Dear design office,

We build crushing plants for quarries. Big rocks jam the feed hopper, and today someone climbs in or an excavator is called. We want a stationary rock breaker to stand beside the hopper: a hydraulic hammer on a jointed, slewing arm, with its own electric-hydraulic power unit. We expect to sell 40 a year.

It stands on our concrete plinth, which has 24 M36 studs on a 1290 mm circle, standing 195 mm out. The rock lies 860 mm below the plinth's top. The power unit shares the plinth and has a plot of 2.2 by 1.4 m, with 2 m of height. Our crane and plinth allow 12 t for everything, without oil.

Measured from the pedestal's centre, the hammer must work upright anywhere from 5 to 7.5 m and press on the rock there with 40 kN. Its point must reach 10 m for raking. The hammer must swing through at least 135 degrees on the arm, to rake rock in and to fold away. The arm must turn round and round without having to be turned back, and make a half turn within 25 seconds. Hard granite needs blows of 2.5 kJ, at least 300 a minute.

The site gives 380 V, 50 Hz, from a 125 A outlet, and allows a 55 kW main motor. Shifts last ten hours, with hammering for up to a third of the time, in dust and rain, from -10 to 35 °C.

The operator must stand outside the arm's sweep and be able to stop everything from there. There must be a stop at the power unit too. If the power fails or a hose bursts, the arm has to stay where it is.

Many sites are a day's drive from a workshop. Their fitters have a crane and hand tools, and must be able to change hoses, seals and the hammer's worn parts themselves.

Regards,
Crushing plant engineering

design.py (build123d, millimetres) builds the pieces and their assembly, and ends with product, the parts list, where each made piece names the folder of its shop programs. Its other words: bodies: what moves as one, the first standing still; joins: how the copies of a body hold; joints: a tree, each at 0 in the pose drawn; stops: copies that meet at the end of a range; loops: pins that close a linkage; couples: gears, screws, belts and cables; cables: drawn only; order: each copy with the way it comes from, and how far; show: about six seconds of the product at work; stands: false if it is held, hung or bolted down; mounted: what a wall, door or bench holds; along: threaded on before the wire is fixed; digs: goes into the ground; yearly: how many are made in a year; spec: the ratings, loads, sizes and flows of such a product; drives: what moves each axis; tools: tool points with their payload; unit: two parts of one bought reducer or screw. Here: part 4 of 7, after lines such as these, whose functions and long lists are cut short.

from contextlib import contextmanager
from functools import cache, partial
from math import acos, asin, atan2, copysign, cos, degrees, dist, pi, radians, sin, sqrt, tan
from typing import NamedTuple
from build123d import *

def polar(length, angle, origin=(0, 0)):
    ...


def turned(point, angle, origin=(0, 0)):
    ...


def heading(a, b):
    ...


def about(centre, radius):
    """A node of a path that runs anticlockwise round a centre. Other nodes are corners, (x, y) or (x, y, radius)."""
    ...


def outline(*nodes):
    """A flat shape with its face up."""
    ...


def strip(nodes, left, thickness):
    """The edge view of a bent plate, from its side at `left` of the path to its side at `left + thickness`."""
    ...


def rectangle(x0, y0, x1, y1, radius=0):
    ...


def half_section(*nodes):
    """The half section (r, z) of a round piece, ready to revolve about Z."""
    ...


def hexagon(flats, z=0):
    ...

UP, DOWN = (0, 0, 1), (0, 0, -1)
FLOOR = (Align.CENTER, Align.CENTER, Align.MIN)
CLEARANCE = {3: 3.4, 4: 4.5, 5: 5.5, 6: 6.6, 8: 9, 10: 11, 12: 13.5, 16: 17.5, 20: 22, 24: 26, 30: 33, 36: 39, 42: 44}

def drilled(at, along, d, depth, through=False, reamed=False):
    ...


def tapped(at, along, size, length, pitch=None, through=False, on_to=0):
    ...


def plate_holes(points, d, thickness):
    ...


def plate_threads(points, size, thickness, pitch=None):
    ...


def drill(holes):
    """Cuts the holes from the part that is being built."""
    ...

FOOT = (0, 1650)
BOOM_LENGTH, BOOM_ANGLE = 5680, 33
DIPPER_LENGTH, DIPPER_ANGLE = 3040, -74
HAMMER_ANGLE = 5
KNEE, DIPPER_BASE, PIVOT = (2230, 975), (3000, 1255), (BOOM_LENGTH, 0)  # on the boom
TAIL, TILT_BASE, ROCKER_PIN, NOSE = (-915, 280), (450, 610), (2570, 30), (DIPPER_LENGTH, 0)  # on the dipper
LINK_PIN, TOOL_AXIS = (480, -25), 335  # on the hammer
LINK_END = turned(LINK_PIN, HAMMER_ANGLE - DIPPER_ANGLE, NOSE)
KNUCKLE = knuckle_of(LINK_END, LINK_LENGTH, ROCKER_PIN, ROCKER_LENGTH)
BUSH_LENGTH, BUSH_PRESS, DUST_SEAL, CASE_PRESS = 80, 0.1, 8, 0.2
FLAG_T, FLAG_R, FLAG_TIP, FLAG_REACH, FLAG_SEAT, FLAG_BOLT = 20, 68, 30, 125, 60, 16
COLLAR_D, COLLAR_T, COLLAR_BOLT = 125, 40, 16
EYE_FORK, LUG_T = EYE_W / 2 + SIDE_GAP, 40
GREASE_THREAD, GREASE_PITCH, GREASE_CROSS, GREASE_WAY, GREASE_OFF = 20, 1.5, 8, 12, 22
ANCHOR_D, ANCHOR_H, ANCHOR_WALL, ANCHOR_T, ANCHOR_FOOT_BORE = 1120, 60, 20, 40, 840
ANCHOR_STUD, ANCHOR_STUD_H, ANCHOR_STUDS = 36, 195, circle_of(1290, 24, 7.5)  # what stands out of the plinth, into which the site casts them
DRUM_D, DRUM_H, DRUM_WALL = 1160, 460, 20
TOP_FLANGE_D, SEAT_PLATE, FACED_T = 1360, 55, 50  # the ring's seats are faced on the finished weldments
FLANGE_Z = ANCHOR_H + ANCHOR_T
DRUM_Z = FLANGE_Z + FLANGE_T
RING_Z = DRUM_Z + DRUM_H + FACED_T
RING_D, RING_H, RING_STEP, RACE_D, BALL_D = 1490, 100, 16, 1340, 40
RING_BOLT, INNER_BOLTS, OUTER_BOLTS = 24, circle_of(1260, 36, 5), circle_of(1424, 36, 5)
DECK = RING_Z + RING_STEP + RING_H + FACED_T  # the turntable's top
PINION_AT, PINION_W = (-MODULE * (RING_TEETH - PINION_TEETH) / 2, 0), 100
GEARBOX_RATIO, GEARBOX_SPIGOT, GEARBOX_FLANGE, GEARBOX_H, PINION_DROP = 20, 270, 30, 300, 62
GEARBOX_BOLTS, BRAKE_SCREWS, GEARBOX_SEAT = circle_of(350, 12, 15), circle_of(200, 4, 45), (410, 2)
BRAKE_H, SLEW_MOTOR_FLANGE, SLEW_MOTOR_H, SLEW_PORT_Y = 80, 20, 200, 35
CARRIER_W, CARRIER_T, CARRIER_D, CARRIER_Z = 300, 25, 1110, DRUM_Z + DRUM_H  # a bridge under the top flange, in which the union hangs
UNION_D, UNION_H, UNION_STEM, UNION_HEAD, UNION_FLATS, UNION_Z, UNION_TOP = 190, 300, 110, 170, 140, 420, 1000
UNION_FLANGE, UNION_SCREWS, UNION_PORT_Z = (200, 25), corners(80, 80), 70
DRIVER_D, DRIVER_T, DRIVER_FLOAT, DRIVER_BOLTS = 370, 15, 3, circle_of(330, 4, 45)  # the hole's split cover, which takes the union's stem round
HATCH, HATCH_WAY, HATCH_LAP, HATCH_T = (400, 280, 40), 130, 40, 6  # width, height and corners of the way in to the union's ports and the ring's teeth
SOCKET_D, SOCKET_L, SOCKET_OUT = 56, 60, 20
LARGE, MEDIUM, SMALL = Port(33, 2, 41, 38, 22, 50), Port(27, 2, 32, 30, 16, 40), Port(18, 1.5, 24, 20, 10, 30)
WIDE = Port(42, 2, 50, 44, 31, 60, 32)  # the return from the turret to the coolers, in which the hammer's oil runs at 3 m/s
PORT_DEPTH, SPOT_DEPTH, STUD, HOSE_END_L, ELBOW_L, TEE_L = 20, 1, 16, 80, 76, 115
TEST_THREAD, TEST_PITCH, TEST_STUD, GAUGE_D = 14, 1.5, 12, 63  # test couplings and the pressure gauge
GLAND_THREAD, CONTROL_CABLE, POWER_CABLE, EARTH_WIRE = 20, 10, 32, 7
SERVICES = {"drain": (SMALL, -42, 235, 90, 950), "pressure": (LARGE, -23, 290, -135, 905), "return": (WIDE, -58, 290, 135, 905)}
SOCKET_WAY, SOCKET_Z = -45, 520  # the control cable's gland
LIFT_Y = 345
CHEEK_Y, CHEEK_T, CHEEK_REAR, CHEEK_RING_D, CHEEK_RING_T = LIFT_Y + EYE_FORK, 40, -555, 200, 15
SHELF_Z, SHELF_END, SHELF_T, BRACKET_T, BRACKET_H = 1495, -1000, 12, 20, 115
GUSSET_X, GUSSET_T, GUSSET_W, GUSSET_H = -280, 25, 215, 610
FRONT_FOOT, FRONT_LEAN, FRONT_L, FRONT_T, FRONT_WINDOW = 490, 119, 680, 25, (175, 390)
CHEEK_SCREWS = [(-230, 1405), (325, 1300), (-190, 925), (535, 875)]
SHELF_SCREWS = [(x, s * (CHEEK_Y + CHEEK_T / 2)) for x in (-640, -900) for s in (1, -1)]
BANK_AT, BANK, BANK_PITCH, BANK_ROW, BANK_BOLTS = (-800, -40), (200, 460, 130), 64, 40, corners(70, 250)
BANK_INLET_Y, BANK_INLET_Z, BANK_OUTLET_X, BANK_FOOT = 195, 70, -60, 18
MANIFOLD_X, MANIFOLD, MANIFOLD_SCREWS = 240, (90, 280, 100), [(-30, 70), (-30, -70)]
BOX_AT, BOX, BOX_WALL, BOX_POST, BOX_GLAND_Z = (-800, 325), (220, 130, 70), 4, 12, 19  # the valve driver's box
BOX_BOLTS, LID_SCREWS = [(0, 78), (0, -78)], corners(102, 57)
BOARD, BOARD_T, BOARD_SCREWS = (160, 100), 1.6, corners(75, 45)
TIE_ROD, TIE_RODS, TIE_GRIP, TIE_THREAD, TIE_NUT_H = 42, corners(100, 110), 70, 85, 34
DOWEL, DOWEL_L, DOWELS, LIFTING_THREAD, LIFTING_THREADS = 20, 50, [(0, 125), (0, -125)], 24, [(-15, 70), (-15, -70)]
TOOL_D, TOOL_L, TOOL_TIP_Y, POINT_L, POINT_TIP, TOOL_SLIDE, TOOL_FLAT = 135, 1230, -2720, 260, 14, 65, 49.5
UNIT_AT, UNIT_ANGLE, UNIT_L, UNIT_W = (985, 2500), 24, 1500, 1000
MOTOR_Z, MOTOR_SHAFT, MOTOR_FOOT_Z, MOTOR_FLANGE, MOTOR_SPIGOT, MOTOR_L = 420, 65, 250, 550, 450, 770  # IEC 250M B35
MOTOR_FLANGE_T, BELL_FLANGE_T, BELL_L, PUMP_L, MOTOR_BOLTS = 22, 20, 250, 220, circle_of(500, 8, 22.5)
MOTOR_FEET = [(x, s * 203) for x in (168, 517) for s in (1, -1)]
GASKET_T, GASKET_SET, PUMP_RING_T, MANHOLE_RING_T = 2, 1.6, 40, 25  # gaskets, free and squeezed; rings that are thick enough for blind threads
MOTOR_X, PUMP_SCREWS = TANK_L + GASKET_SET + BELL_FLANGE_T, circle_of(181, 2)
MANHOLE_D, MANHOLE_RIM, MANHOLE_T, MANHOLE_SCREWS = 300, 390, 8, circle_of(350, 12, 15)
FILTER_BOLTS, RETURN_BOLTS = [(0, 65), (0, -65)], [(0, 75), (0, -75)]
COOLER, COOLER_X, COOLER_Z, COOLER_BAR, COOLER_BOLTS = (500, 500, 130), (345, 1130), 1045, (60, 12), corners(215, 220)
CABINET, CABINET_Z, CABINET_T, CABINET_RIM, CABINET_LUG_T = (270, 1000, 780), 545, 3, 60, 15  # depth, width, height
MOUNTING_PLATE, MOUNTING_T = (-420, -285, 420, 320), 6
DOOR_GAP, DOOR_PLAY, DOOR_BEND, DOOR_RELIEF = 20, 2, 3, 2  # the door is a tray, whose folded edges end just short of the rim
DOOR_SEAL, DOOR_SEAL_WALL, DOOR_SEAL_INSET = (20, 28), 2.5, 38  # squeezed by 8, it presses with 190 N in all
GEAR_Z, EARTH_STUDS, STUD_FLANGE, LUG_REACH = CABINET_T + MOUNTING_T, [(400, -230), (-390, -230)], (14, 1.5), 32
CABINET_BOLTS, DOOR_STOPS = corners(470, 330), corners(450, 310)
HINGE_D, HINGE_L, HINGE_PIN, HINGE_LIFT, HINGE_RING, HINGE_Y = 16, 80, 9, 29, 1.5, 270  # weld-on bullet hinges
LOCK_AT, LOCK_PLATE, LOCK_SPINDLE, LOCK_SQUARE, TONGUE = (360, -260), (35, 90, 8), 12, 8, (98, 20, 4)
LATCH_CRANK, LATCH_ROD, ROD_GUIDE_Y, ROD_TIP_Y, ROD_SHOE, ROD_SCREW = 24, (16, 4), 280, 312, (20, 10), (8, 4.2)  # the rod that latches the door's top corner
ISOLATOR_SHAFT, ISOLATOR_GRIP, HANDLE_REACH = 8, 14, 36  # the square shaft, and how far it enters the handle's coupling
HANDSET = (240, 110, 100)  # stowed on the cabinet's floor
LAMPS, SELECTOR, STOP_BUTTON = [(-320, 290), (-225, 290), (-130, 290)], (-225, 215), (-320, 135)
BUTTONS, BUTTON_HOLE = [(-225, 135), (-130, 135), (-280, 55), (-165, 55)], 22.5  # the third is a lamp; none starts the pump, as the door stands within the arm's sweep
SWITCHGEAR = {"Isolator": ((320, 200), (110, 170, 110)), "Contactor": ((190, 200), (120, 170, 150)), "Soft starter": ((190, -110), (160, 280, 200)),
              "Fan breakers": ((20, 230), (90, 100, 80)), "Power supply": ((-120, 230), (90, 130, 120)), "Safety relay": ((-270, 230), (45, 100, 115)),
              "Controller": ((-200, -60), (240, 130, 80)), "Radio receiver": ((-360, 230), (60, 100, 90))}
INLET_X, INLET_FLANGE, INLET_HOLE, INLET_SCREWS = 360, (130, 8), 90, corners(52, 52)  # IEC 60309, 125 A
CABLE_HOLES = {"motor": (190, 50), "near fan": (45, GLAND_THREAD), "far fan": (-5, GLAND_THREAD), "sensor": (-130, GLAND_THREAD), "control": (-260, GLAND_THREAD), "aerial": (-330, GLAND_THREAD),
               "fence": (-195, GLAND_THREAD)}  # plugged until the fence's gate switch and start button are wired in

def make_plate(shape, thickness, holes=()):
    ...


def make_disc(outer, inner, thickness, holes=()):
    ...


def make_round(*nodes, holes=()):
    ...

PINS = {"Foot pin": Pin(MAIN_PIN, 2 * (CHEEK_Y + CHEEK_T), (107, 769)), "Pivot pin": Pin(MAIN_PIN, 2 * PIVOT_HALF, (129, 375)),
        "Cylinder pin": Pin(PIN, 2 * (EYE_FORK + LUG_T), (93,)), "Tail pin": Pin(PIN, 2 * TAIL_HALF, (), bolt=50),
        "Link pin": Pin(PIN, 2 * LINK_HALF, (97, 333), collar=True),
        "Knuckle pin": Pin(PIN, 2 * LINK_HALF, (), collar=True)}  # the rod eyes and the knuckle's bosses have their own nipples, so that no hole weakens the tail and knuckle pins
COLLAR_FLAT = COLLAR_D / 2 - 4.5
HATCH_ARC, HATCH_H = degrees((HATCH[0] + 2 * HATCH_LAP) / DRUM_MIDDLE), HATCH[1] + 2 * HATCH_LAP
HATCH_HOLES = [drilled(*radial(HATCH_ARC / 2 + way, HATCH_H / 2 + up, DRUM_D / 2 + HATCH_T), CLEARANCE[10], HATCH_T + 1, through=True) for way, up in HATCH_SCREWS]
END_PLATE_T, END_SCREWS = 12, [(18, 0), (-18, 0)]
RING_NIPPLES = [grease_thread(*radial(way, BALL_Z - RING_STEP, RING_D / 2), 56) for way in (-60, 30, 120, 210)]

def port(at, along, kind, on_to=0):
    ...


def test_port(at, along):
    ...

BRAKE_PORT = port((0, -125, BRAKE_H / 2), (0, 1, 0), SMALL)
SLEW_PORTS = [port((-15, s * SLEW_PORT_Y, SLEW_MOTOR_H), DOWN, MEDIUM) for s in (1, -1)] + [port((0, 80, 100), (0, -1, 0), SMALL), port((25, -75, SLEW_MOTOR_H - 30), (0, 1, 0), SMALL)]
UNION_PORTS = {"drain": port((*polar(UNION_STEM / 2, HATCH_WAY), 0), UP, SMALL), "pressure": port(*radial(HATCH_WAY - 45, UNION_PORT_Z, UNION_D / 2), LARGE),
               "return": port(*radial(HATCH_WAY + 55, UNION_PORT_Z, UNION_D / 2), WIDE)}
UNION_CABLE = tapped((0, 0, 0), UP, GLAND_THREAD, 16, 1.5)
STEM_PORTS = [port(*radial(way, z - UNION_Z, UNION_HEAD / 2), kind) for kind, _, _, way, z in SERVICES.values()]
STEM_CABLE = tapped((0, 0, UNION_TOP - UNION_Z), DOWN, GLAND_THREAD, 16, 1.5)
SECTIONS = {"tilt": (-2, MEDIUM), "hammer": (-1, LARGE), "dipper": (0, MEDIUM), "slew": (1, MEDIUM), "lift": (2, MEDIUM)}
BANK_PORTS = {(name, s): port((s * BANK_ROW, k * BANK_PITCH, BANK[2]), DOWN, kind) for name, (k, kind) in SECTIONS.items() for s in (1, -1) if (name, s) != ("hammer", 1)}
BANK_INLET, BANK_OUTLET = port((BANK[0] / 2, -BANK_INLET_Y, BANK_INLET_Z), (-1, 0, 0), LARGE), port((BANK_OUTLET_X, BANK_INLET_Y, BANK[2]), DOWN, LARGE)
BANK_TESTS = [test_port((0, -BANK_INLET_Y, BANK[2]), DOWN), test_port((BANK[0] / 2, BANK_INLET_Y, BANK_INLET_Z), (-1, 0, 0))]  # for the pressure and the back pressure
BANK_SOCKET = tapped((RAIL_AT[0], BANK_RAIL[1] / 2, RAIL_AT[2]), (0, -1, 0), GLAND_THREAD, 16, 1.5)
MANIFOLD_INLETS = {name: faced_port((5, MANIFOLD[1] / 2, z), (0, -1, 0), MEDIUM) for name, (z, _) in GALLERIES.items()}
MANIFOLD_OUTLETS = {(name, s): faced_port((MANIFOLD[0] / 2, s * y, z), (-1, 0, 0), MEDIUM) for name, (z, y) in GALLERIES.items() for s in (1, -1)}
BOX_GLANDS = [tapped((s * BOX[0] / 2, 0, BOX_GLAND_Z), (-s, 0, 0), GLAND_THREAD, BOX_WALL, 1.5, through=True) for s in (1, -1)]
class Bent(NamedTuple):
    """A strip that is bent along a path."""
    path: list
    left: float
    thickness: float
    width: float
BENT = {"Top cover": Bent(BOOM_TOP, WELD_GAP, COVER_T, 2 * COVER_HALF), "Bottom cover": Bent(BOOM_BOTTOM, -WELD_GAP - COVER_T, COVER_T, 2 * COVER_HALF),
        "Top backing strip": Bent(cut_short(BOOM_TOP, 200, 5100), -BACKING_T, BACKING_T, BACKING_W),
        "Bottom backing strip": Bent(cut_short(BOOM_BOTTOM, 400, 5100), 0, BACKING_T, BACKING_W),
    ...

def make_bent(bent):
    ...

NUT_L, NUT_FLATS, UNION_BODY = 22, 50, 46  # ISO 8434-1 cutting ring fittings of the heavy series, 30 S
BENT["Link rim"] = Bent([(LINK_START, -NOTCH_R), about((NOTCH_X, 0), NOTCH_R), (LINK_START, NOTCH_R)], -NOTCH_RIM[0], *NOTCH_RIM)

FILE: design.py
def make_manhole_gasket():
    return make_disc(MANHOLE_RIM, MANHOLE_D, GASKET_T, plate_holes(MANHOLE_SCREWS, CLEARANCE[10], GASKET_T))


def make_bell_gasket():
    return make_disc(MOTOR_FLANGE, MOTOR_SPIGOT + 2, GASKET_T, plate_holes(MOTOR_BOLTS, CLEARANCE[16], GASKET_T))


# The motor, bell housing, coupling and pump are drawn with z along the shaft, from the motor's flange toward its fan, and y up.
MOTOR_GLAND = tapped((-110, 280, 260), (1, 0, 0), 50, 20, 1.5)
SHAFT_L, KEY_FLAT = 140, 5


def make_motor():
    r, spigot, bore, foot = MOTOR_FLANGE / 2, MOTOR_SPIGOT / 2, MOTOR_SHAFT / 2 + 0.05, -MOTOR_FOOT_Z
    with BuildPart() as motor:
        revolve(half_section((bore, 0), (spigot - 15, 0), (spigot - 15, -5), (spigot, -5), (spigot, 0), (r, 0), (r, MOTOR_FLANGE_T), (170, MOTOR_FLANGE_T), (170, 90), (215, 110), (215, 600),
                             (240, 600), (240, MOTOR_L, 50), (0, MOTOR_L), (0, 560.1), (bore, 560.1), (bore, 520.1), (130.5, 520.1), (130.5, 139.9), (bore, 139.9)), Axis.Z)
        with Locations([Pos(*polar(225, way), 355) * Rot(0, 0, way) for way in range(-15, 196, 15)]):
            Box(30, 8, 470)  # fins
        extrude(Pos(0, 0, 160) * rectangle(-110, 200, 110, 325, 12), 200)  # terminal box
        for s in (1, -1):
            extrude(Pos(0, 0, 125) * outline((s * 130, foot), (s * 245, foot), (s * 245, foot + 30), (s * 165, foot + 30), (s * 165, -120), (s * 130, -120)), 435)
        drill([MOTOR_GLAND] + plate_holes(MOTOR_BOLTS, 19, MOTOR_FLANGE_T) + [drilled((x, foot, z), (0, 1, 0), 24, 30, through=True) for z, x in MOTOR_FEET])
    return motor.part


def flatted(d, z):
    """A shaft end's section, with a flat for its key."""
    with BuildSketch() as end:
        Circle(d / 2)
        add(rectangle(-d, d / 2 - KEY_FLAT, d, d), mode=Mode.SUBTRACT)
    return Pos(0, 0, z) * end.face()


def make_motor_rotor():
    r = MOTOR_SHAFT / 2
    with BuildPart() as rotor:
        revolve(half_section((0, -5), (r, -5), (r, 140), (130, 140), (130, 520), (r, 520), (r, 560), (0, 560)), Axis.Z)
        extrude(flatted(MOTOR_SHAFT, -5), SHAFT_L - 5, dir=DOWN)
    return rotor.part


PUMP_SHAFT, PUMP_PILOT = 32, 127  # SAE C two-bolt flange
BELL_HOLES = [tapped((*p, -BELL_L), UP, 16, 27) for p in PUMP_SCREWS]
PUMP_FLANGE = outline(about(PUMP_SCREWS[0], 22), about((0, 0), 75), about(PUMP_SCREWS[1], 22), about((0, 0), 75))


def make_pump_gasket():
    return make_plate(PUMP_FLANGE, GASKET_T, plate_holes([(0, 0)], PUMP_PILOT + 1, GASKET_T) + plate_holes(PUMP_SCREWS, CLEARANCE[16], GASKET_T))


def make_bell_housing():
    r, spigot = MOTOR_FLANGE / 2, MOTOR_SPIGOT / 2
    return make_round((spigot - 15, -6), (spigot + 0.03, -6), (spigot + 0.03, 0), (r, 0), (r, -BELL_FLANGE_T), (spigot, -BELL_FLANGE_T), (spigot, -40), (125, -BELL_L), (PUMP_PILOT / 2, -BELL_L),
                      (PUMP_PILOT / 2, 40 - BELL_L), (126, 40 - BELL_L), (spigot - 15, -36), holes=BELL_HOLES + [drilled((*p, 0), DOWN, 19, BELL_FLANGE_T, through=True) for p in MOTOR_BOLTS])


COUPLING_SCREW = tapped((0, 55, -90), (0, -1, 0), 10, 55 - MOTOR_SHAFT / 2 + KEY_FLAT, through=True)


def make_coupling():
    with BuildPart() as coupling:
        revolve(half_section((0, -60), (55, -60), (55, -115), (75, -115), (75, -175), (45, -175), (45, -215), (0, -215)), Axis.Z)
        extrude(flatted(MOTOR_SHAFT, -60), SHAFT_L - 60, dir=DOWN, mode=Mode.SUBTRACT)
        extrude(flatted(PUMP_SHAFT, -215), 50, mode=Mode.SUBTRACT)
        drill([COUPLING_SCREW])
    return coupling.part


PUMP_OUTLET, PUMP_INLET = port((0, 70, -130), (0, -1, 0), LARGE), tapped((0, -90, -130), (0, 1, 0), 60, 24, 2)


def make_pump():
    bore = PUMP_SHAFT / 2 + 0.05
    with BuildPart() as pump:
        extrude(PUMP_FLANGE, 20, dir=DOWN)
        Cylinder(PUMP_PILOT / 2 - 0.03, 10, align=FLOOR)
        extrude(Pos(0, 0, -20) * rectangle(-60, -60, 60, 60, 30), 45, dir=DOWN)
        extrude(Pos(0, 0, -65) * rectangle(-75, -90, 75, 70, 30), PUMP_L - 65, dir=DOWN)
        revolve(half_section((0, 10), (bore, 10), (bore, -89.9), (40.1, -89.9), (40.1, -170.1), (0, -170.1)), Axis.Z, mode=Mode.SUBTRACT)
        drill([PUMP_OUTLET, PUMP_INLET] + [drilled((*p, 0), DOWN, CLEARANCE[16], 20, through=True) for p in PUMP_SCREWS])
    return pump.part


def make_pump_shaft():
    with BuildPart() as shaft:
        revolve(half_section((0, 20), (PUMP_SHAFT / 2, 20), (PUMP_SHAFT / 2, -90), (40, -90), (40, -170), (0, -170)), Axis.Z)
        extrude(flatted(PUMP_SHAFT, 20), 65)
    return shaft.part


def make_strainer():
    return make_round((24, -20), (30, -20), (30, 0), (60, 0), (60, 105, 8), (0, 105), (0, 100), (55, 100), (55, 5), (24, 5))


FILTER_PORTS = [port((0, 0, 380), DOWN, LARGE), port((-50, 0, 60), (1, 0, 0), LARGE), port((85, 0, 110), DOWN, LARGE)]  # from the pump, to the arm, and from the relief valve to the tank
FILTER_GAUGE, FILTER_TEST = test_port((88, -30, 65), (0, 1, 0)), test_port((-25, -50, 60), (0, 1, 0))  # both read the pump's pressure at the relief valve
FILTER_THREADS = [*FILTER_PORTS, FILTER_GAUGE, FILTER_TEST]


def make_pressure_filter():
    with BuildPart() as unit:
        extrude(rectangle(-50, -80, 50, 80, 10), 15)
        extrude(rectangle(-50, -50, 50, 50, 6), 110)
        revolve(half_section((0, 110), (47, 110), (47, 380, 15), (0, 380)), Axis.Z)
        extrude(Pos(0, 0, 15) * rectangle(50, -30, 115, 30), 95)
        with Locations(Pos(115, 0, 50) * Rot(0, 90, 0)):
            Cylinder(16, 45, align=FLOOR)  # main relief valve
        drill(FILTER_THREADS + plate_holes(FILTER_BOLTS, CLEARANCE[10], 15))
    return unit.part


RETURN_PORTS = [port((s * 60, 0, 45), (-s, 0, 0), LARGE) for s in (1, -1)]  # one for each cooler


def make_return_filter():
    with BuildPart() as unit:
        extrude(outline(about(RETURN_BOLTS[0], 15), about((0, 0), 64), about(RETURN_BOLTS[1], 15), about((0, 0), 64)), 15)
        revolve(half_section((0, -380), (50, -380, 15), (50, 0), (60, 0), (60, 85, 10), (0, 85)), Axis.Z)
        drill(RETURN_PORTS + plate_holes(RETURN_BOLTS, CLEARANCE[10], 15))
    return unit.part


def make_breather():
    return make_round((10, -14), (LARGE.size / 2, -14), (LARGE.size / 2, 0), (24, 0), (24, 25), (40, 25), (40, 70, 12), (0, 70), (0, 60), (10, 60))


def make_oil_switch():
    return make_round((0, -260), (14, -260), (14, -225), (5, -225), (5, -14), (LARGE.size / 2, -14), (LARGE.size / 2, 0), (24, 0), (24, 50, 4), (0, 50))


COOLER_PORTS = [port((s * 200, -150, -COOLER[2]), UP, LARGE) for s in (1, -1)]
COOLER_THREADS = [tapped((*p, 0), DOWN, 10, 24) for p in COOLER_BOLTS]
FAN_L, FAN_GLAND = 200, tapped((0, -62, 140), (0, 1, 0), GLAND_THREAD, 14, 1.5)


def make_cooler():
    """The fan's side is +z."""
    wide, high, deep = COOLER
    with BuildPart() as cooler:
        extrude(rectangle(-wide / 2, -high / 2, wide / 2, high / 2, 6), deep, dir=DOWN)
        with Locations([(x, 0, -deep) for x in range(-150, 151, 20)]):
            Box(10, high - 40, 12, mode=Mode.SUBTRACT)  # the core's air ways
        revolve(half_section((0, 0), (182, 0), (182, 50), (150, 75), (62, 80), (62, FAN_L, 20), (0, FAN_L)), Axis.Z)
        drill(COOLER_PORTS + COOLER_THREADS + [FAN_GLAND])
    return cooler.part


# The cabinet is drawn as seen from its door: x to the right, y up, z out from its back.
CABINET_PATH = [(-CABINET[1] / 2, CABINET[0]), (-CABINET[1] / 2, 0, 7), (CABINET[1] / 2, 0, 7), (CABINET[1] / 2, CABINET[0])]
BENT["Cabinet shell"] = Bent(CABINET_PATH, 0, CABINET_T, CABINET[2] - 2 * CABINET_T)
SHELL_MIDDLE = BENT["Cabinet shell"].width / 2


def gear_screws(name):
    (x, y), (_, high, _) = SWITCHGEAR[name]
    return [(x, y + s * (high / 2 + 9)) for s in (1, -1)]


CABINET_HOLES = [drilled((x, CABINET_T, SHELL_MIDDLE - y), (0, -1, 0), CLEARANCE[10], CABINET_T, through=True) for x, y in CABINET_BOLTS]
MOUNTING_HOLES = plate_threads([p for name in SWITCHGEAR for p in gear_screws(name)], 5, MOUNTING_T)


def make_mounting_plate():
    return make_plate(rectangle(*MOUNTING_PLATE, 5), MOUNTING_T, MOUNTING_HOLES)


def cabinet_front(inset, radius):
    return rectangle(inset - CABINET[1] / 2, inset - CABINET[2] / 2, CABINET[1] / 2 - inset, CABINET[2] / 2 - inset, radius)


def make_cabinet_rim():
    return make_plate(cabinet_front(0, 2) - cabinet_front(CABINET_RIM, 15), CABINET_T)


def make_door_lug():
    """Stands inside the seal, and stops the door at the seal's squeeze."""
    return make_plate(rectangle(-10, -15, 10, 15), DOOR_GAP)


def make_door_seal():
    (wide, high), wall, inset = DOOR_SEAL, DOOR_SEAL_WALL, DOOR_SEAL_INSET
    band = lambda less: cabinet_front(inset - wide + less, 20 + wide - less) - cabinet_front(inset - less, 20 + less)
    with BuildPart() as strip_seal:
        extrude(band(0), high, dir=UP)
        extrude(Pos(0, 0, wall) * band(wall), high - 2 * wall, dir=UP, mode=Mode.SUBTRACT)
        drill([drilled((0, inset - CABINET[2] / 2, high / 3), (0, -1, 0), 3, wall + 1, through=True)])
    return strip_seal.part


def make_cabinet_shell():
    with BuildPart() as shell:
        add(make_bent(BENT["Cabinet shell"]))
        drill(CABINET_HOLES)
    return shell.part


GLAND_ROW = 120
FLOOR_HOLES = ([hole for x, size in CABLE_HOLES.values() for hole in plate_holes([(x, GLAND_ROW)], size + 0.5, CABINET_T)]
               + plate_holes([(INLET_X, GLAND_ROW)], INLET_HOLE, CABINET_T) + plate_holes([(INLET_X + x, GLAND_ROW + y) for x, y in INLET_SCREWS], CLEARANCE[6], CABINET_T))


def make_cabinet_end(holes=()):
    return make_plate(outline(*CABINET_PATH), CABINET_T, holes)


ISOLATOR_AT = SWITCHGEAR["Isolator"][0]
DOOR_HOLES = plate_holes([*LAMPS, SELECTOR, STOP_BUTTON, *BUTTONS, ISOLATOR_AT, LOCK_AT], BUTTON_HOLE, CABINET_T)
DOOR_Z = CABINET[0] + CABINET_T + DOOR_GAP


DOOR_FOLD, DOOR_DEPTH = DOOR_BEND + CABINET_T, DOOR_GAP - DOOR_PLAY


def make_cabinet_door():
    """Its four edges are folded; their corners stay open, outside the seal."""
    wide, high = CABINET[1] / 2, CABINET[2] / 2
    with BuildPart() as door:
        for plane, half, length in ((Plane.XZ, wide, high), (Plane.YZ, high, wide)):
            section = strip([(half, -DOOR_DEPTH), (half, CABINET_T, DOOR_FOLD), (-half, CABINET_T, DOOR_FOLD), (-half, -DOOR_DEPTH)], 0, CABINET_T)
            extrude(plane * section, length - DOOR_FOLD - DOOR_RELIEF, both=True)
        drill(DOOR_HOLES)
    return door.part


def on_hinge(y):
    return Locations(Location((0, y, HINGE_D / 2), (90, 0, 0)))


def make_hinge_barrel(side):
    long = (HINGE_L - HINGE_RING) / 2
    with BuildPart() as half:
        with on_hinge(side * (HINGE_L - long) / 2):
            Cylinder(HINGE_D / 2, long)
        fillet(half.edges().filter_by(GeomType.CIRCLE).sort_by(lambda e: side * e.center().Y)[-1], HINGE_D * 0.36)
    return half.part


def make_hinge_pin_half():
    with BuildPart() as half:
        add(make_hinge_barrel(-1))
        with on_hinge((HINGE_LIFT - HINGE_RING) / 2):
            Cylinder(HINGE_PIN / 2, HINGE_LIFT + HINGE_RING)
        chamfer(half.edges().filter_by(GeomType.CIRCLE).sort_by(Axis.Y)[-1], HINGE_PIN * 0.15)
    return half.part


def make_hinge_socket_half():
    with BuildPart() as half:
        add(make_hinge_barrel(1))
        with on_hinge(HINGE_LIFT / 2):
            Cylinder(HINGE_PIN / 2 + 0.1, HINGE_LIFT + 2, mode=Mode.SUBTRACT)
    return half.part


def make_hinge_ring():
    with BuildPart() as ring:
        with on_hinge(0):
            Cylinder(HINGE_D / 2, HINGE_RING - 0.04)
            Cylinder(HINGE_PIN / 2 + 0.1, HINGE_RING, mode=Mode.SUBTRACT)
    return ring.part


LOCK_GRIP = 2 * CABINET_T + DOOR_GAP  # from the door's face to the back of the rim
TONGUE_SCREW = tapped((0, 0, 0.5 - LOCK_GRIP - TONGUE[2]), UP, 6, 22)


def make_door_lock():
    wide, high, thick = LOCK_PLATE
    with BuildPart() as lock:
        extrude(rectangle(-high / 2, -wide / 2, high / 2, wide / 2, 8), thick)
        with Locations((0, 0, 0.2 - LOCK_GRIP)):
            Cylinder(11, LOCK_GRIP, align=FLOOR)
        Hole(LOCK_SPINDLE / 2 + 0.05)
    return lock.part


def make_door_latch():
    """The wing on its spindle, which ends in a square."""
    wing = LOCK_PLATE[2] + 0.1
    with BuildPart() as latch:
        with Locations(TONGUE_SCREW.at):
            Box(LOCK_SQUARE, LOCK_SQUARE, TONGUE[2], align=FLOOR)
        with Locations((0, 0, -LOCK_GRIP)):
            Cylinder(LOCK_SPINDLE / 2, wing + LOCK_GRIP, align=FLOOR)
        extrude(Pos(0, 0, wing) * rectangle(-32, -8, 32, 8, 6), 18)
        drill([TONGUE_SCREW])
    return latch.part


CRANK_AT, CRANK_BOSS = polar(LATCH_CRANK, 135), 10  # a quarter turn lifts it straight above where it was
CRANK_THREAD = tapped((*CRANK_AT, -TONGUE[2]), UP, 6, CRANK_BOSS, through=True)
ROD_FOOT, ROD_LIFT = turned(CRANK_AT, 90, LOCK_AT), 2 * CRANK_AT[1]
ROD_GUIDE_H = DOOR_GAP + CABINET_T + TONGUE[2]
ROD_GUIDE_HOLES = [tapped((0, 0, ROD_GUIDE_H), DOWN, 6, 12)]


def make_latch_tongue():
    """It turns in behind the rim, where its ramp draws the door on to its seal; its crank pushes the rod up."""
    (reach, wide, thick), square = TONGUE, LOCK_SQUARE + 0.1
    with BuildPart() as tongue:
        extrude(Plane.YZ.offset(-wide / 2) * outline((wide / 2, -thick), (-wide / 2 - 6, -thick), (-wide / 2 - 6, 1 - thick), (3 - wide / 2, 0), (wide / 2, 0)), reach + wide / 2)
        extrude(outline(about((0, 0), 8), about(CRANK_AT, 8)), thick, dir=DOWN)
        with Locations(CRANK_THREAD.at):
            Cylinder(7, CRANK_BOSS, align=FLOOR)
        Box(square, square, 2 * thick, mode=Mode.SUBTRACT)
        drill([CRANK_THREAD])
    return tongue.part


def make_latch_rod():
    """It slides on its guide's screw, until its ramped shoe stands behind the rim's top."""
    (wide, thick), (shoe, ramp), r = LATCH_ROD, ROD_SHOE, ROD_SCREW[0] / 2 + 0.1
    guide, tip, play = ROD_GUIDE_Y - ROD_FOOT[1], ROD_TIP_Y - ROD_FOOT[1], (ROD_SCREW[1] - thick) / 2
    with BuildPart() as rod:
        extrude(Pos(0, 0, -play) * outline(about((0, 0), wide / 2), (wide / 2, tip), (-wide / 2, tip)), thick, dir=DOWN)
        extrude(Plane.YZ * outline((tip - shoe, -play), (tip, -play), (tip - ramp, TONGUE[2]), (tip - shoe, TONGUE[2])), wide / 2, both=True)
        extrude(outline(about((0, guide - ROD_LIFT - 1), r), about((0, guide + 1), r)), 2 * thick, dir=DOWN, mode=Mode.SUBTRACT)
        Hole(r)
    return rod.part


def make_rod_guide():
    return make_disc(LATCH_ROD[0], 0, ROD_GUIDE_H, ROD_GUIDE_HOLES)


def make_rod_screw():
    d, shoulder = ROD_SCREW
    with BuildPart() as screw:
        revolve(half_section((0, -9), (3, -9), (3, 0), (d / 2, 0), (d / 2, shoulder), (6.5, shoulder), (6.5, shoulder + 3.1, 1), (0, shoulder + 3.1)), Axis.Z)
        with Locations((0, 0, shoulder + 3.1)):
            Box(14, 1.6, 3, mode=Mode.SUBTRACT)
    return screw.part


def make_isolator_handle():
    """Its coupling slips over the isolator's shaft as the door shuts; the hole in its grip takes a padlock."""
    socket = ISOLATOR_SHAFT / 2 + 1
    with BuildPart() as handle:
        extrude(rectangle(-35, -35, 35, 35, 6), 12)
        revolve(half_section((0, -HANDLE_REACH), (10, -HANDLE_REACH), (10, -20), (11, -20), (11, 0), (22, 0), (22, 24), (0, 24)), Axis.Z)
        extrude(Pos(0, 0, 24) * outline(about((0, 0), 16), about((-80, 0), 9)), 20)
        extrude(Pos(0, 0, -HANDLE_REACH) * rectangle(-socket, -socket, socket, socket), ISOLATOR_GRIP + 4, mode=Mode.SUBTRACT)
        drill([drilled((-40, -16, 34), (0, 1, 0), 9, 32, through=True)])
    return handle.part


def make_handset():
    wide, deep, high = HANDSET
    with BuildPart() as handset:
        extrude(rectangle(-wide / 2, -deep / 2, wide / 2, deep / 2, 25), high)
        with Locations([(s * wide / 3, 0, high) for s in (1, -1)]):
            Cylinder(10, 55, align=FLOOR)  # joysticks
        with Locations((0, 0, high)):
            Cylinder(20, 25, align=FLOOR)  # emergency stop
    return handset.part


def make_switchgear(name):
    wide, high, deep = SWITCHGEAR[name][1]
    with BuildPart() as unit:
        Box(wide, high + 36, 5, align=FLOOR)
        Box(wide, high, deep * 0.7, align=FLOOR)
        Box(wide, high * 0.6, deep, align=FLOOR)
        if name == "Isolator":
            Box(ISOLATOR_SHAFT, ISOLATOR_SHAFT, DOOR_Z + CABINET_T - HANDLE_REACH + ISOLATOR_GRIP - GEAR_Z, align=FLOOR)
        drill(plate_holes([(0, s * (high / 2 + 9)) for s in (1, -1)], CLEARANCE[5], 5))
    return unit.part


def make_mains_inlet():
    (wide, thick), back = INLET_FLANGE, INLET_HOLE / 2 - 1
    with BuildPart() as inlet:
        extrude(rectangle(-wide / 2, -wide / 2, wide / 2, wide / 2, 10), thick)
        revolve(half_section((0, -10), (back, -10), (back, 0), (55, 0), (55, 30), (41, 35), (41, 105), (38, 105), (38, 38), (0, 38)), Axis.Z)
        drill(plate_holes(INLET_SCREWS, CLEARANCE[6], thick))
    return inlet.part


def make_aerial():
    return make_round((0, -10), (GLAND_THREAD / 2, -10), (GLAND_THREAD / 2, 0), (16, 0), (16, 15), (8, 25), (6, 85, 4), (0, 85))


def make_earth_stud():
    d, high = STUD_FLANGE
    return make_round((0, 0), (d / 2, 0), (d / 2, high), (4, high), (4, 16), (0, 16))


def make_cable_lug():
    """Its barrel points along +x."""
    with BuildPart() as lug:
        add(make_plate(outline(about((0, 0), 8), (LUG_REACH / 2, -4), (LUG_REACH / 2, 4)), 2, plate_holes([(0, 0)], 8.4, 2)))
        with Locations(Pos(LUG_REACH, 0, 4.5) * Rot(0, -90, 0)):
            Cylinder(4.5, LUG_REACH / 2 + 2, align=FLOOR)
    return lug.part


def make_operator(head, high):
    """A 22 mm lamp or button (IEC 60947-5-1), with its contacts behind the door."""
    return make_round((0, -45), (10, -45), (10, -20), (11, -20), (11, 0), (15, 0), (15, 6), (head / 2, 6.5), (head / 2, high, 3), (0, high))


# ================================================================ standard parts

HEXAGON_HEADS = {8: (13, 5.3), 10: (16, 6.4), 12: (18, 7.5), 16: (24, 10), 20: (30, 12.5), 24: (36, 15), 30: (46, 18.7), 36: (55, 22.5)}
SOCKET_HEADS = {3: (5.5, 2.5), 4: (7, 3), 5: (8.5, 4), 6: (10, 5), 10: (16, 8), 12: (18, 10), 16: (24, 14)}
GLAND_NUT_H, WASHER, SEALING_WASHER, ANCHOR_WASHER = 5, (30.7, 17, 3.4), (18, 10.7, 1.5), (66, 37, 5)
NUTS = {6: (10, 5.2), 8: (13, 6.8), 12: (18, 10.8), 16: (24, 14.8), 30: (46, 30), 36: (55, 31), 42: (65, TIE_NUT_H), GLAND_THREAD: (24, GLAND_NUT_H), 50: (60, GLAND_NUT_H)}


def shank(d, length):
    return half_section((0, 0), (0, -length), (d / 2 - 0.6, -length), (d / 2, 0.6 - length), (d / 2, 0))


def make_bolt(d, length):
    flats, high = HEXAGON_HEADS[d]
    with BuildPart() as bolt:
        extrude(hexagon(flats), high)
        revolve(shank(d, length), Axis.Z)
    return bolt.part


def make_cap_screw(d, length):
    head, key = SOCKET_HEADS[d]
    with BuildPart() as screw:
        Cylinder(head / 2, d, align=FLOOR)
        extrude(hexagon(key, d), d * 0.55, dir=DOWN, mode=Mode.SUBTRACT)
        revolve(shank(d, length), Axis.Z)
    return screw.part


def make_pad_screw():
    with BuildPart() as screw:
        revolve(half_section((0, 0), (0, -35), (4, -35), (5, -34), (5, -6.2), (11.2, 0)), Axis.Z)
        extrude(hexagon(6), 4.4, dir=DOWN, mode=Mode.SUBTRACT)
    return screw.part


def make_dowel():
    r, end = DOWEL / 2, DOWEL / 10
    return make_round((0, 0), (r - end, 0), (r, end), (r, DOWEL_L - end), (r - end, DOWEL_L), (0, DOWEL_L))


def make_set_screw():
    with BuildPart() as screw:
        revolve(shank(10, 25), Axis.Z)
        extrude(hexagon(5), 6, dir=DOWN, mode=Mode.SUBTRACT)
    return screw.part


def make_nut(d):
    flats, high = NUTS[d]
    with BuildPart() as nut:
        extrude(hexagon(flats), high)
        Hole(d / 2)
    return nut.part


def make_lock_nut():
    with BuildPart() as nut:
        extrude(hexagon(NUTS[COLLAR_BOLT][0]), NUTS[COLLAR_BOLT][1])
        Cylinder(11, 19.6, align=FLOOR)  # the nylon insert's crown
        Hole(COLLAR_BOLT / 2)
    return nut.part


def make_grease_nipple():
    with BuildPart() as nipple:
        extrude(hexagon(22), 5)
        revolve(half_section((0, -10), (GREASE_THREAD / 2, -10), (GREASE_THREAD / 2, 0), (5, 0), (5, 9), (8, 9), (8, 11), (5, 12), (0, 12)), Axis.Z)
    return nipple.part


def make_gland_plug():
    r = GLAND_THREAD / 2
    return make_round((0, -10), (r, -10), (r, 0), (r + 3, 0), (r + 3, 6), (0, 6))


def make_cable_gland(size, cable):
    with BuildPart() as gland:
        extrude(hexagon(size + 5), 6)
        revolve(half_section((0, -10), (size / 2, -10), (size / 2, 0), (size / 2 + 1, 0), (size / 2 + 1, size + 6, 5), (0, size + 6)), Axis.Z)
        Hole(cable / 2 + 0.25)
    return gland.part


# ================================================================ layout, in the order of assembly

PLACES, BODIES, JOINS, ORDER, CABLES = {}, {"base": []}, [], [], []
STEPS = [ORDER]
WORLD, SIDE = Location(), Plane.XZ.location
BOOM = SIDE * Pos(FOOT) * Rot(0, 0, BOOM_ANGLE)
DIPPER = BOOM * Pos(PIVOT) * Rot(0, 0, DIPPER_ANGLE - BOOM_ANGLE)
HAMMER = DIPPER * Pos(NOSE) * Rot(0, 0, HAMMER_ANGLE - DIPPER_ANGLE)
CELL = HAMMER * Pos(TOOL_AXIS, 0) * Rot(-90, 0, 0)
ROCKER = DIPPER * Pos(ROCKER_PIN) * Rot(0, 0, heading(ROCKER_PIN, KNUCKLE))
LINK = DIPPER * Pos(KNUCKLE) * Rot(0, 0, heading(KNUCKLE, LINK_END))
UNIT = Pos(UNIT_AT) * Rot(0, 0, UNIT_ANGLE)
ON_PLINTH = Pos(0, 0, -(HAMMER * Pos(TOOL_AXIS - POINT_TIP / 2, TOOL_TIP_Y)).position.Z)  # the tool's point rests on the ground beside it
NEAR, FAR, SIDES, FLIP = 1, -1, (1, -1), Rot(180, 0, 0)
ON_END = Rot(0, 90, 0)  # lays a piece's z along x
SPRUNG_IN = {"in_place": "opened"}  # a seal or guide ring is stretched or folded into its groove
ELBOWS = {MEDIUM: "Hose elbow", LARGE: "Hose elbow M33", WIDE: "Hose elbow M42"}
PIPE_ENDS = {MEDIUM: "Small pipe", LARGE: "Pipe"}


def spot(frame, *point):
    return [round(v, 3) for v in (ON_PLINTH * frame * Pos(*point)).position]


def way_of(frame, *direction):
    return [round(v, 5) + 0 for v in ((frame * Pos(*direction)).position - frame.position).normalized()]


def aim(frame, at, z_dir, x_dir=None):
    return frame * Plane(origin=at, x_dir=x_dir, z_dir=z_dir).location


def facing(frame, at, z, side, way=0):
    """On the face at z of the near or far side, looking outward."""
    return frame * Pos(*at, side * z) * Rot(0, 0, way) * (WORLD if side == NEAR else FLIP)


def plate_at(frame, inner, thickness, side):
    return frame * Pos(0, 0, inner if side == NEAR else -inner - thickness)


def laid(frame, at, way):
    """For a plate that is seen edge on: its x runs along `way`, its thickness to the left."""
    return frame * Pos(at) * Rot(0, 0, way) * Rot(-90, 0, 0)


def mouth(frame, hole, x_dir=None):
    return aim(frame, hole.at, -Vector(hole.along), x_dir)


def spread(frame, points, z=0):
    return [frame * Pos(*p, z) for p in points]


def copy_of(piece, body, place):
    PLACES.setdefault(piece, []).append(ON_PLINTH * place)
    name = f"{piece}-{len(PLACES[piece])}"
    BODIES.setdefault(body, []).append(name)
    return name


def put(piece, body, places, way=None, travel=150, then=None, extra=(), **joins):
    """Fits copies of a piece, from `way` or along their own z, and joins each to all that `joins` names. `then` gives the rest of a way that turns corners."""
    places = places if isinstance(places, list) else [places]
    names, steps = [copy_of(piece, body, place) for place in places], {}
    for name, place in zip(names, places):
        steps.setdefault((tuple(way or way_of(place, *UP)), *(then(place) if then else ())), []).append(name)
    for (side, *rest), copies in steps.items():
        STEPS[-1].append({"put": copies, **({"path": [[travel * v for v in side], *map(list, rest)]} if rest else {"from": list(side), "travel": travel}), **dict(extra)})
    JOINS.extend([name, other, kind] for kind, others in joins.items() for name in names for other in others)
    return names


def moves(frame, *legs):
    return lambda place: [tuple(Vector(leg).length * v for v in way_of(frame, *leg)) for leg in legs]


def sideways(frame, reach, *legs, axis=None):
    """Away from the frame's origin, along the nearer of its x and y."""
    def way_out(place):
        offset = tuple((frame.inverse() * place).position)
        k = int(abs(offset[1]) > abs(offset[0])) if axis is None else axis
        return moves(frame, [reach * copysign(i == k, offset[k]) for i in range(3)], *legs)(place)
    return way_out


def put_unit(parts, place, travel, *legs):
    """Fits the parts of one bought unit, each to its own body. `legs` are the rest of a way that turns corners."""
    side = way_of(place, *UP)
    way = {"path": [[travel * v for v in side], *map(list, legs)]} if legs else {"from": side, "travel": travel}
    STEPS[-1].append({"put": [copy_of(piece, body, place) for piece, body in parts.items()], **way})


def put_plates(piece, body, frame, inner, thickness, **joins):
    return [put(piece, body, plate_at(frame, inner, thickness, s), way_of(frame, 0, 0, s), **joins)[0] for s in SIDES]


def join(kind, ones, others):
    JOINS.extend([a, b, kind] for a, b in zip(ones, others))


@contextmanager
def built_aside(name, way, travel, **how):
    STEPS.append([])
    yield
    steps = STEPS.pop()
    STEPS[-1] += [{"group": name, "steps": steps}, {"put": ["@" + name], "from": list(way), "travel": travel, **how}]

def bolts(size, length, body, places, kind="Bolt", then=None):
    # threads on the arm that have no lock nut or lock washer, the rod eyes' and tie rods' too, are set in threadlocker
    return put(f"{kind} M{size}x{length}", body, places, travel=length + 2, then=then)


def bush_in(boss, body, frame, at, d, middle, half, shims=SIDES):
    """Bushes, dust seals and thrust shims of a boss that reaches `half` to each side of z = middle."""
    centre, tops = frame * Pos(0, 0, middle), half - DUST_SEAL - 1
    for side, z in [(s, tops - BUSH_LENGTH) for s in SIDES] if half > BUSH_LENGTH + DUST_SEAL else [(NEAR, -BUSH_LENGTH / 2)]:
        put(f"Bush {d}", body, facing(centre, at, z, side), travel=120, press=[boss])
    put(f"Dust seal {d}", body, [facing(centre, at, half - DUST_SEAL, s) for s in SIDES], travel=20, press=[boss])
    put(f"Shim {d}", body, [facing(centre, at, half, s) for s in shims], travel=20)


def collar(body, place):
    put({"hammer": "White collar", "boom": "Black collar"}.get(body, "Collar"), body, place, travel=60)
    bolts(COLLAR_BOLT, 140, body, aim(place, (0, COLLAR_FLAT, COLLAR_T / 2), (0, 1, 0)))
    put("Lock nut", body, aim(place, (0, -COLLAR_FLAT, COLLAR_T / 2), (0, -1, 0)), travel=30)


def pin_up(piece, body, frame, at, z, side, flag_way):
    """A pin with its welded flag, pushed home from one side and bolted."""
    place, pin = facing(frame, at, z, side, flag_way), PINS[piece]
    with built_aside(f"{piece.lower()} {len(PLACES.get(piece, [])) + 1}", way_of(place, *UP), pin.length + 10):
        put("White flag" if body in ("turret", "hammer") else "Flag", body, place, weld=put(piece, body, place))
        put("Grease nipple", body, [mouth(place, hole) for hole in pin.holes if hole.tap], travel=20)
    put("Lock washer", body, place * Pos(FLAG_REACH, 0, FLAG_T), travel=10)
    bolts(FLAG_BOLT, pin.bolt, body, place * Pos(FLAG_REACH, 0, FLAG_T + WASHER[2]))
    if pin.collar:
        collar(body, place * Pos(0, 0, -pin.span) * FLIP)


def hose_end(body, place, kind, then=None):
    """Screws a hose's end into a port; gives the hose's first point."""
    put(f"Hose end M{kind.size}", body, place, travel=STUD + 4, then=then)
    return body, spot(place, 0, 0, HOSE_END_L - 4), way_of(place, *UP)


def elbow_mouth(body, place, kind):
    return body, spot(place, ELBOW_L - 4, 0, kind.elbow_h), way_of(place, 1, 0, 0)


def hose_elbow(body, place, kind, then=None):
    put(ELBOWS[kind], body, place, travel=STUD + 4, then=then)
    return elbow_mouth(body, place, kind)


def hose_tee(body, place):
    """Gives the first points of the wide hose and of the large one."""
    put("Hose tee", body, place, travel=STUD + 4)
    return elbow_mouth(body, place, WIDE), (body, spot(place, 0, 0, TEE_L - 4), way_of(place, *UP))


def pipe_end(body, pipe, place, kind, elbow=False):
    put(f"{PIPE_ENDS[kind]} {'elbow' if elbow else 'union'}", body, place, travel=NUT_L + 4, crimp=[pipe])
    return elbow_mouth(body, place, kind) if elbow else (body, spot(place, 0, 0, HOSE_END_L - 4), way_of(place, *UP))


def gland(body, place, size=GLAND_THREAD, then=None):
    put(f"Cable gland M{size}", body, place, travel=15, then=then)
    return body, spot(place, 0, 0, size + 6), way_of(place, *UP)


def via(body, frame, point, direction):
    return body, spot(frame, *point), way_of(frame, *direction)


def level(body, frame, x, y, z, way):
    """A point that a hose passes, square to the frame's z."""
    return via(body, frame, (x, y, z), (*polar(1, way), 0))


def back(point):
    return point[0], point[1], [-v for v in point[2]]


def line(d, start, *through):
    """A hose or cable from the mouth of one fitting to the mouth of another."""
    CABLES.append({"d": d, "finish": "black rubber", "through": [list(p) for p in (start, *through[:-1], back(through[-1]))]})


# ---------------------------------------------------------------- pedestal

# each stud clamps both flanges between two nuts, which a spanner reaches from outside
put("Foundation stud", "base", spread(WORLD, ANCHOR_STUDS))
put("Levelling nut", "base", spread(WORLD, ANCHOR_STUDS, ANCHOR_H - ANCHOR_WASHER[2] - NUTS[ANCHOR_STUD][1]), travel=ANCHOR_STUD_H)
put("Washer M36", "base", spread(WORLD, ANCHOR_STUDS, ANCHOR_H - ANCHOR_WASHER[2]), travel=ANCHOR_STUD_H)
with built_aside("anchor", UP, 200):
    put("Anchor flange", "base", Pos(0, 0, ANCHOR_H), weld=put("Anchor collar", "base", WORLD, weld=put("Anchor foot", "base", WORLD)))
on_drum = lambda way, z, out=0: aim(WORLD, (*polar(DRUM_D / 2 + out, way), z), (*polar(1, way), 0))
CABLE_SOCKET = on_drum(SOCKET_WAY, SOCKET_Z, SOCKET_OUT - SOCKET_L)
with built_aside("pedestal", UP, 200):
    drum = put("Drum", "base", Pos(0, 0, DRUM_Z), weld=put("Base flange", "base", Pos(0, 0, FLANGE_Z)))
    put(f"Socket M{GLAND_THREAD}", "base", CABLE_SOCKET, weld=drum)
    with built_aside("top flange", UP, 150):
        put("Union carrier", "base", Pos(0, 0, CARRIER_Z - CARRIER_T), DOWN, weld=put("Top flange", "base", Pos(0, 0, CARRIER_Z), weld=drum))
put("Washer M36", "base", spread(WORLD, ANCHOR_STUDS, DRUM_Z), travel=60, then=sideways(WORLD, 400))
put("Nut M36", "base", spread(WORLD, ANCHOR_STUDS, DRUM_Z + ANCHOR_WASHER[2]), travel=60, then=sideways(WORLD, 400))

with built_aside("slewing ring", UP, 400):
    STEPS[-1].append({"put": [copy_of("Slewing ring inner", "base", Pos(0, 0, RING_Z)), copy_of("Slewing ring outer", "turret", Pos(0, 0, RING_Z + RING_STEP))]})
    put("Lower race seal", "base", Pos(0, 0, RING_Z + RING_STEP) * FLIP, travel=30, glue=["Slewing ring inner-1"])
    put("Upper race seal", "turret", Pos(0, 0, RING_Z + RING_H), travel=30, glue=["Slewing ring outer-1"])
    put("Grease nipple", "turret", [mouth(Pos(0, 0, RING_Z + RING_STEP), hole) for hole in RING_NIPPLES], travel=20)
bolts(RING_BOLT, 90, "base", [Pos(*p, DRUM_Z + DRUM_H) * FLIP for p in INNER_BOLTS], then=sideways(WORLD, 400))

# ---------------------------------------------------------------- turret and slew drive

with built_aside("turret", UP, 300):
    turntable = put("Turntable", "turret", Pos(0, 0, DECK - SEAT_PLATE))
    front = put("Front plate", "turret", laid(SIDE, polar(FRONT_T, FRONT_LEAN - 90, (FRONT_FOOT, DECK)), FRONT_LEAN), UP, weld=turntable)
    put_plates("Lift lug", "turret", SIDE, LIFT_Y - EYE_FORK - LUG_T, LUG_T, weld=turntable + front)
    cheeks = put_plates("Cheek", "turret", SIDE, CHEEK_Y, CHEEK_T, weld=turntable + front)
    for s, cheek in zip(SIDES, cheeks):
        put("Cheek ring", "turret", facing(SIDE, FOOT, CHEEK_Y, s) * FLIP, weld=[cheek])
        put("Gusset", "turret", SIDE * Pos(GUSSET_X, DECK, s * (CHEEK_Y + CHEEK_T)) * Rot(0, -90 * s, 0) * Pos(0, 0, -GUSSET_T / 2), UP, weld=turntable + [cheek])
    join("weld", put_plates("Shelf bracket", "turret", SIDE, CHEEK_Y + (CHEEK_T - BRACKET_T) / 2, BRACKET_T), cheeks)
bolts(RING_BOLT, 140, "turret", [Pos(*p, RING_Z + RING_STEP) * FLIP for p in OUTER_BOLTS], then=sideways(WORLD, 400))
bolts(12, 30, "turret", [facing(SIDE, at, CHEEK_Y + CHEEK_T, s) for at in CHEEK_SCREWS for s in SIDES])  # they shut the threads that held the cheeks in the welding jig

GEARBOX = Pos(*PINION_AT, DECK - GEARBOX_SEAT[1])
BRAKE, SLEW_MOTOR, PINION = GEARBOX * Pos(0, 0, GEARBOX_H), GEARBOX * Pos(0, 0, GEARBOX_H + BRAKE_H), GEARBOX * Pos(0, 0, -PINION_DROP - PINION_W)
with built_aside("slew drive", UP, 250):
    put_unit({"Slew gearbox": "turret", "Slew gearbox output": "pinion", "Slew gearbox input": "slew rotor"}, GEARBOX, 100)
    put("Pinion", "pinion", PINION, DOWN)
    put("Pinion end plate", "pinion", PINION * FLIP)
    bolts(12, 35, "pinion", spread(PINION * FLIP, END_SCREWS, END_PLATE_T))
    put_unit({"Slew brake": "turret", "Slew brake hub": "slew rotor"}, BRAKE, 60)
    put_unit({"Slew motor": "turret", "Slew motor shaft": "slew rotor"}, SLEW_MOTOR, 60)
    bolts(16, 130, "turret", spread(SLEW_MOTOR, BRAKE_SCREWS, SLEW_MOTOR_FLANGE), "Cap screw")
bolts(20, 60, "turret", spread(GEARBOX, GEARBOX_BOLTS, GEARBOX_FLANGE))
motor_ends = [hose_end("turret", mouth(SLEW_MOTOR, hole), kind) for hole, kind in zip(SLEW_PORTS, (MEDIUM, MEDIUM, SMALL, SMALL))]
brake_end = hose_end("turret", mouth(BRAKE, BRAKE_PORT), SMALL)

LIFT_MANIFOLD = Pos(MANIFOLD_X, 0, DECK)
put("Lift manifold", "turret", LIFT_MANIFOLD, (1, 0, 0), 400)
bolts(12, 120, "turret", spread(LIFT_MANIFOLD, MANIFOLD_SCREWS, MANIFOLD[2]))
manifold_ends = {name: hose_end("turret", mouth(LIFT_MANIFOLD, hole), MEDIUM, moves(WORLD, (-130, 0, 130), (0, 0, 900))) for name, hole in MANIFOLD_INLETS.items()}
manifold_ends |= {key: hose_end("turret", mouth(LIFT_MANIFOLD, hole), MEDIUM) for key, hole in MANIFOLD_OUTLETS.items()}

VALVES, DRIVER_BOX = Pos(*BANK_AT, SHELF_Z + SHELF_T), Pos(*BOX_AT, SHELF_Z + SHELF_T)
put("Shelf", "turret", Pos(0, 0, SHELF_Z))
bolts(10, 30, "turret", spread(WORLD, SHELF_SCREWS, SHELF_Z + SHELF_T))
put("Valve bank", "turret", VALVES)
bolts(12, 30, "turret", spread(VALVES, BANK_BOLTS, BANK_FOOT))
bank = {key: hose_end("turret", mouth(VALVES, hole), SECTIONS[key[0]][1]) for key, hole in BANK_PORTS.items()}
bank_in = hose_end("turret", mouth(VALVES, BANK_INLET), LARGE)
bank_out, bank["hammer", 1] = hose_tee("turret", mouth(VALVES, BANK_OUTLET, (1, 0, 0)))
put("Test coupling", "turret", [mouth(VALVES, hole) for hole in BANK_TESTS], travel=TEST_STUD + 4)
bank_gland = gland("turret", mouth(VALVES, BANK_SOCKET))
put("Driver box", "turret", DRIVER_BOX)
bolts(8, 16, "turret", spread(DRIVER_BOX, BOX_BOLTS, BOX_WALL))
put("Valve driver board", "turret", DRIVER_BOX * Pos(0, 0, BOX_POST))
bolts(3, 6, "turret", spread(DRIVER_BOX, BOARD_SCREWS, BOX_POST + BOARD_T), "Cap screw")
box_in, box_out = (gland("turret", mouth(DRIVER_BOX, hole)) for hole in BOX_GLANDS)
put("Driver box lid", "turret", DRIVER_BOX * Pos(0, 0, BOX[2]))
bolts(4, 12, "turret", spread(DRIVER_BOX, LID_SCREWS, BOX[2] + BOX_WALL), "Cap screw")


# ---------------------------------------------------------------- rotary union

def through_hatch(place):
    """To the middle of the hatch's way, and out."""
    return moves(WORLD, Vector(*polar(DRUM_D / 4, HATCH_WAY), DRUM_Z + DRUM_H / 2) - place.position, polar(DRUM_D / 2, HATCH_WAY))(place)


# it goes in and out of the finished turret: from behind, between the gearbox and the far cheek, and down through the turntable
UNION = Pos(0, 0, UNION_Z)
put_unit({"Rotary union body": "base", "Rotary union stem": "turret"}, UNION, DECK - UNION_Z + 45, (0, 275, 0), (-1200, 0, 0))
bolts(12, 45, "base", spread(WORLD, UNION_SCREWS, CARRIER_Z + UNION_FLANGE[1]), "Cap screw", moves(WORLD, (0, 0, 1200)))
for s in SIDES:
    put("Union driver", "turret", Pos(0, 0, DECK) * Rot(0, 0, 90 - 90 * s), (0, s, 0), 20, moves(WORLD, (0, 0, 250), (-70, 0, 0), (0, 0, 1000)))
bolts(12, 35, "turret", spread(WORLD, DRIVER_BOLTS, DECK + DRIVER_T))
stem_ends = {name: hose_end("turret", mouth(UNION, hole), SERVICES[name][0]) for name, hole in zip(SERVICES, STEM_PORTS)}
slip_ring_out = gland("turret", mouth(UNION, STEM_CABLE))
slip_ring_in = gland("base", mouth(UNION, UNION_CABLE), then=through_hatch)
union_ends = {"drain": hose_end("base", mouth(UNION, UNION_PORTS["drain"]), SMALL, through_hatch)}
for name, s in (("pressure", 1), ("return", -1)):
    hole = UNION_PORTS[name]
    union_ends[name] = hose_elbow("base", mouth(UNION, hole, (-s * hole.along[1], s * hole.along[0], -0.35)), SERVICES[name][0], through_hatch)
drum_gland = gland("base", CABLE_SOCKET * Pos(0, 0, SOCKET_L))
grommets = {}
for name, (kind, way, z, *_) in SERVICES.items():
    put(f"Grommet {kind.hose}", "base", on_drum(way, z), travel=40, press=drum)
    grommets[name] = [via("base", on_drum(way, z), (0, 0, out), UP) for out in (-DRUM_WALL - 10, 10)]
HATCH_COVER = Pos(0, 0, DRUM_Z + (DRUM_H - HATCH_H) / 2) * Rot(0, 0, HATCH_WAY - HATCH_ARC / 2)
put("Hatch cover", "base", HATCH_COVER, (*polar(1, HATCH_WAY), 0))
bolts(10, 25, "base", [mouth(HATCH_COVER, hole) for hole in HATCH_HOLES])
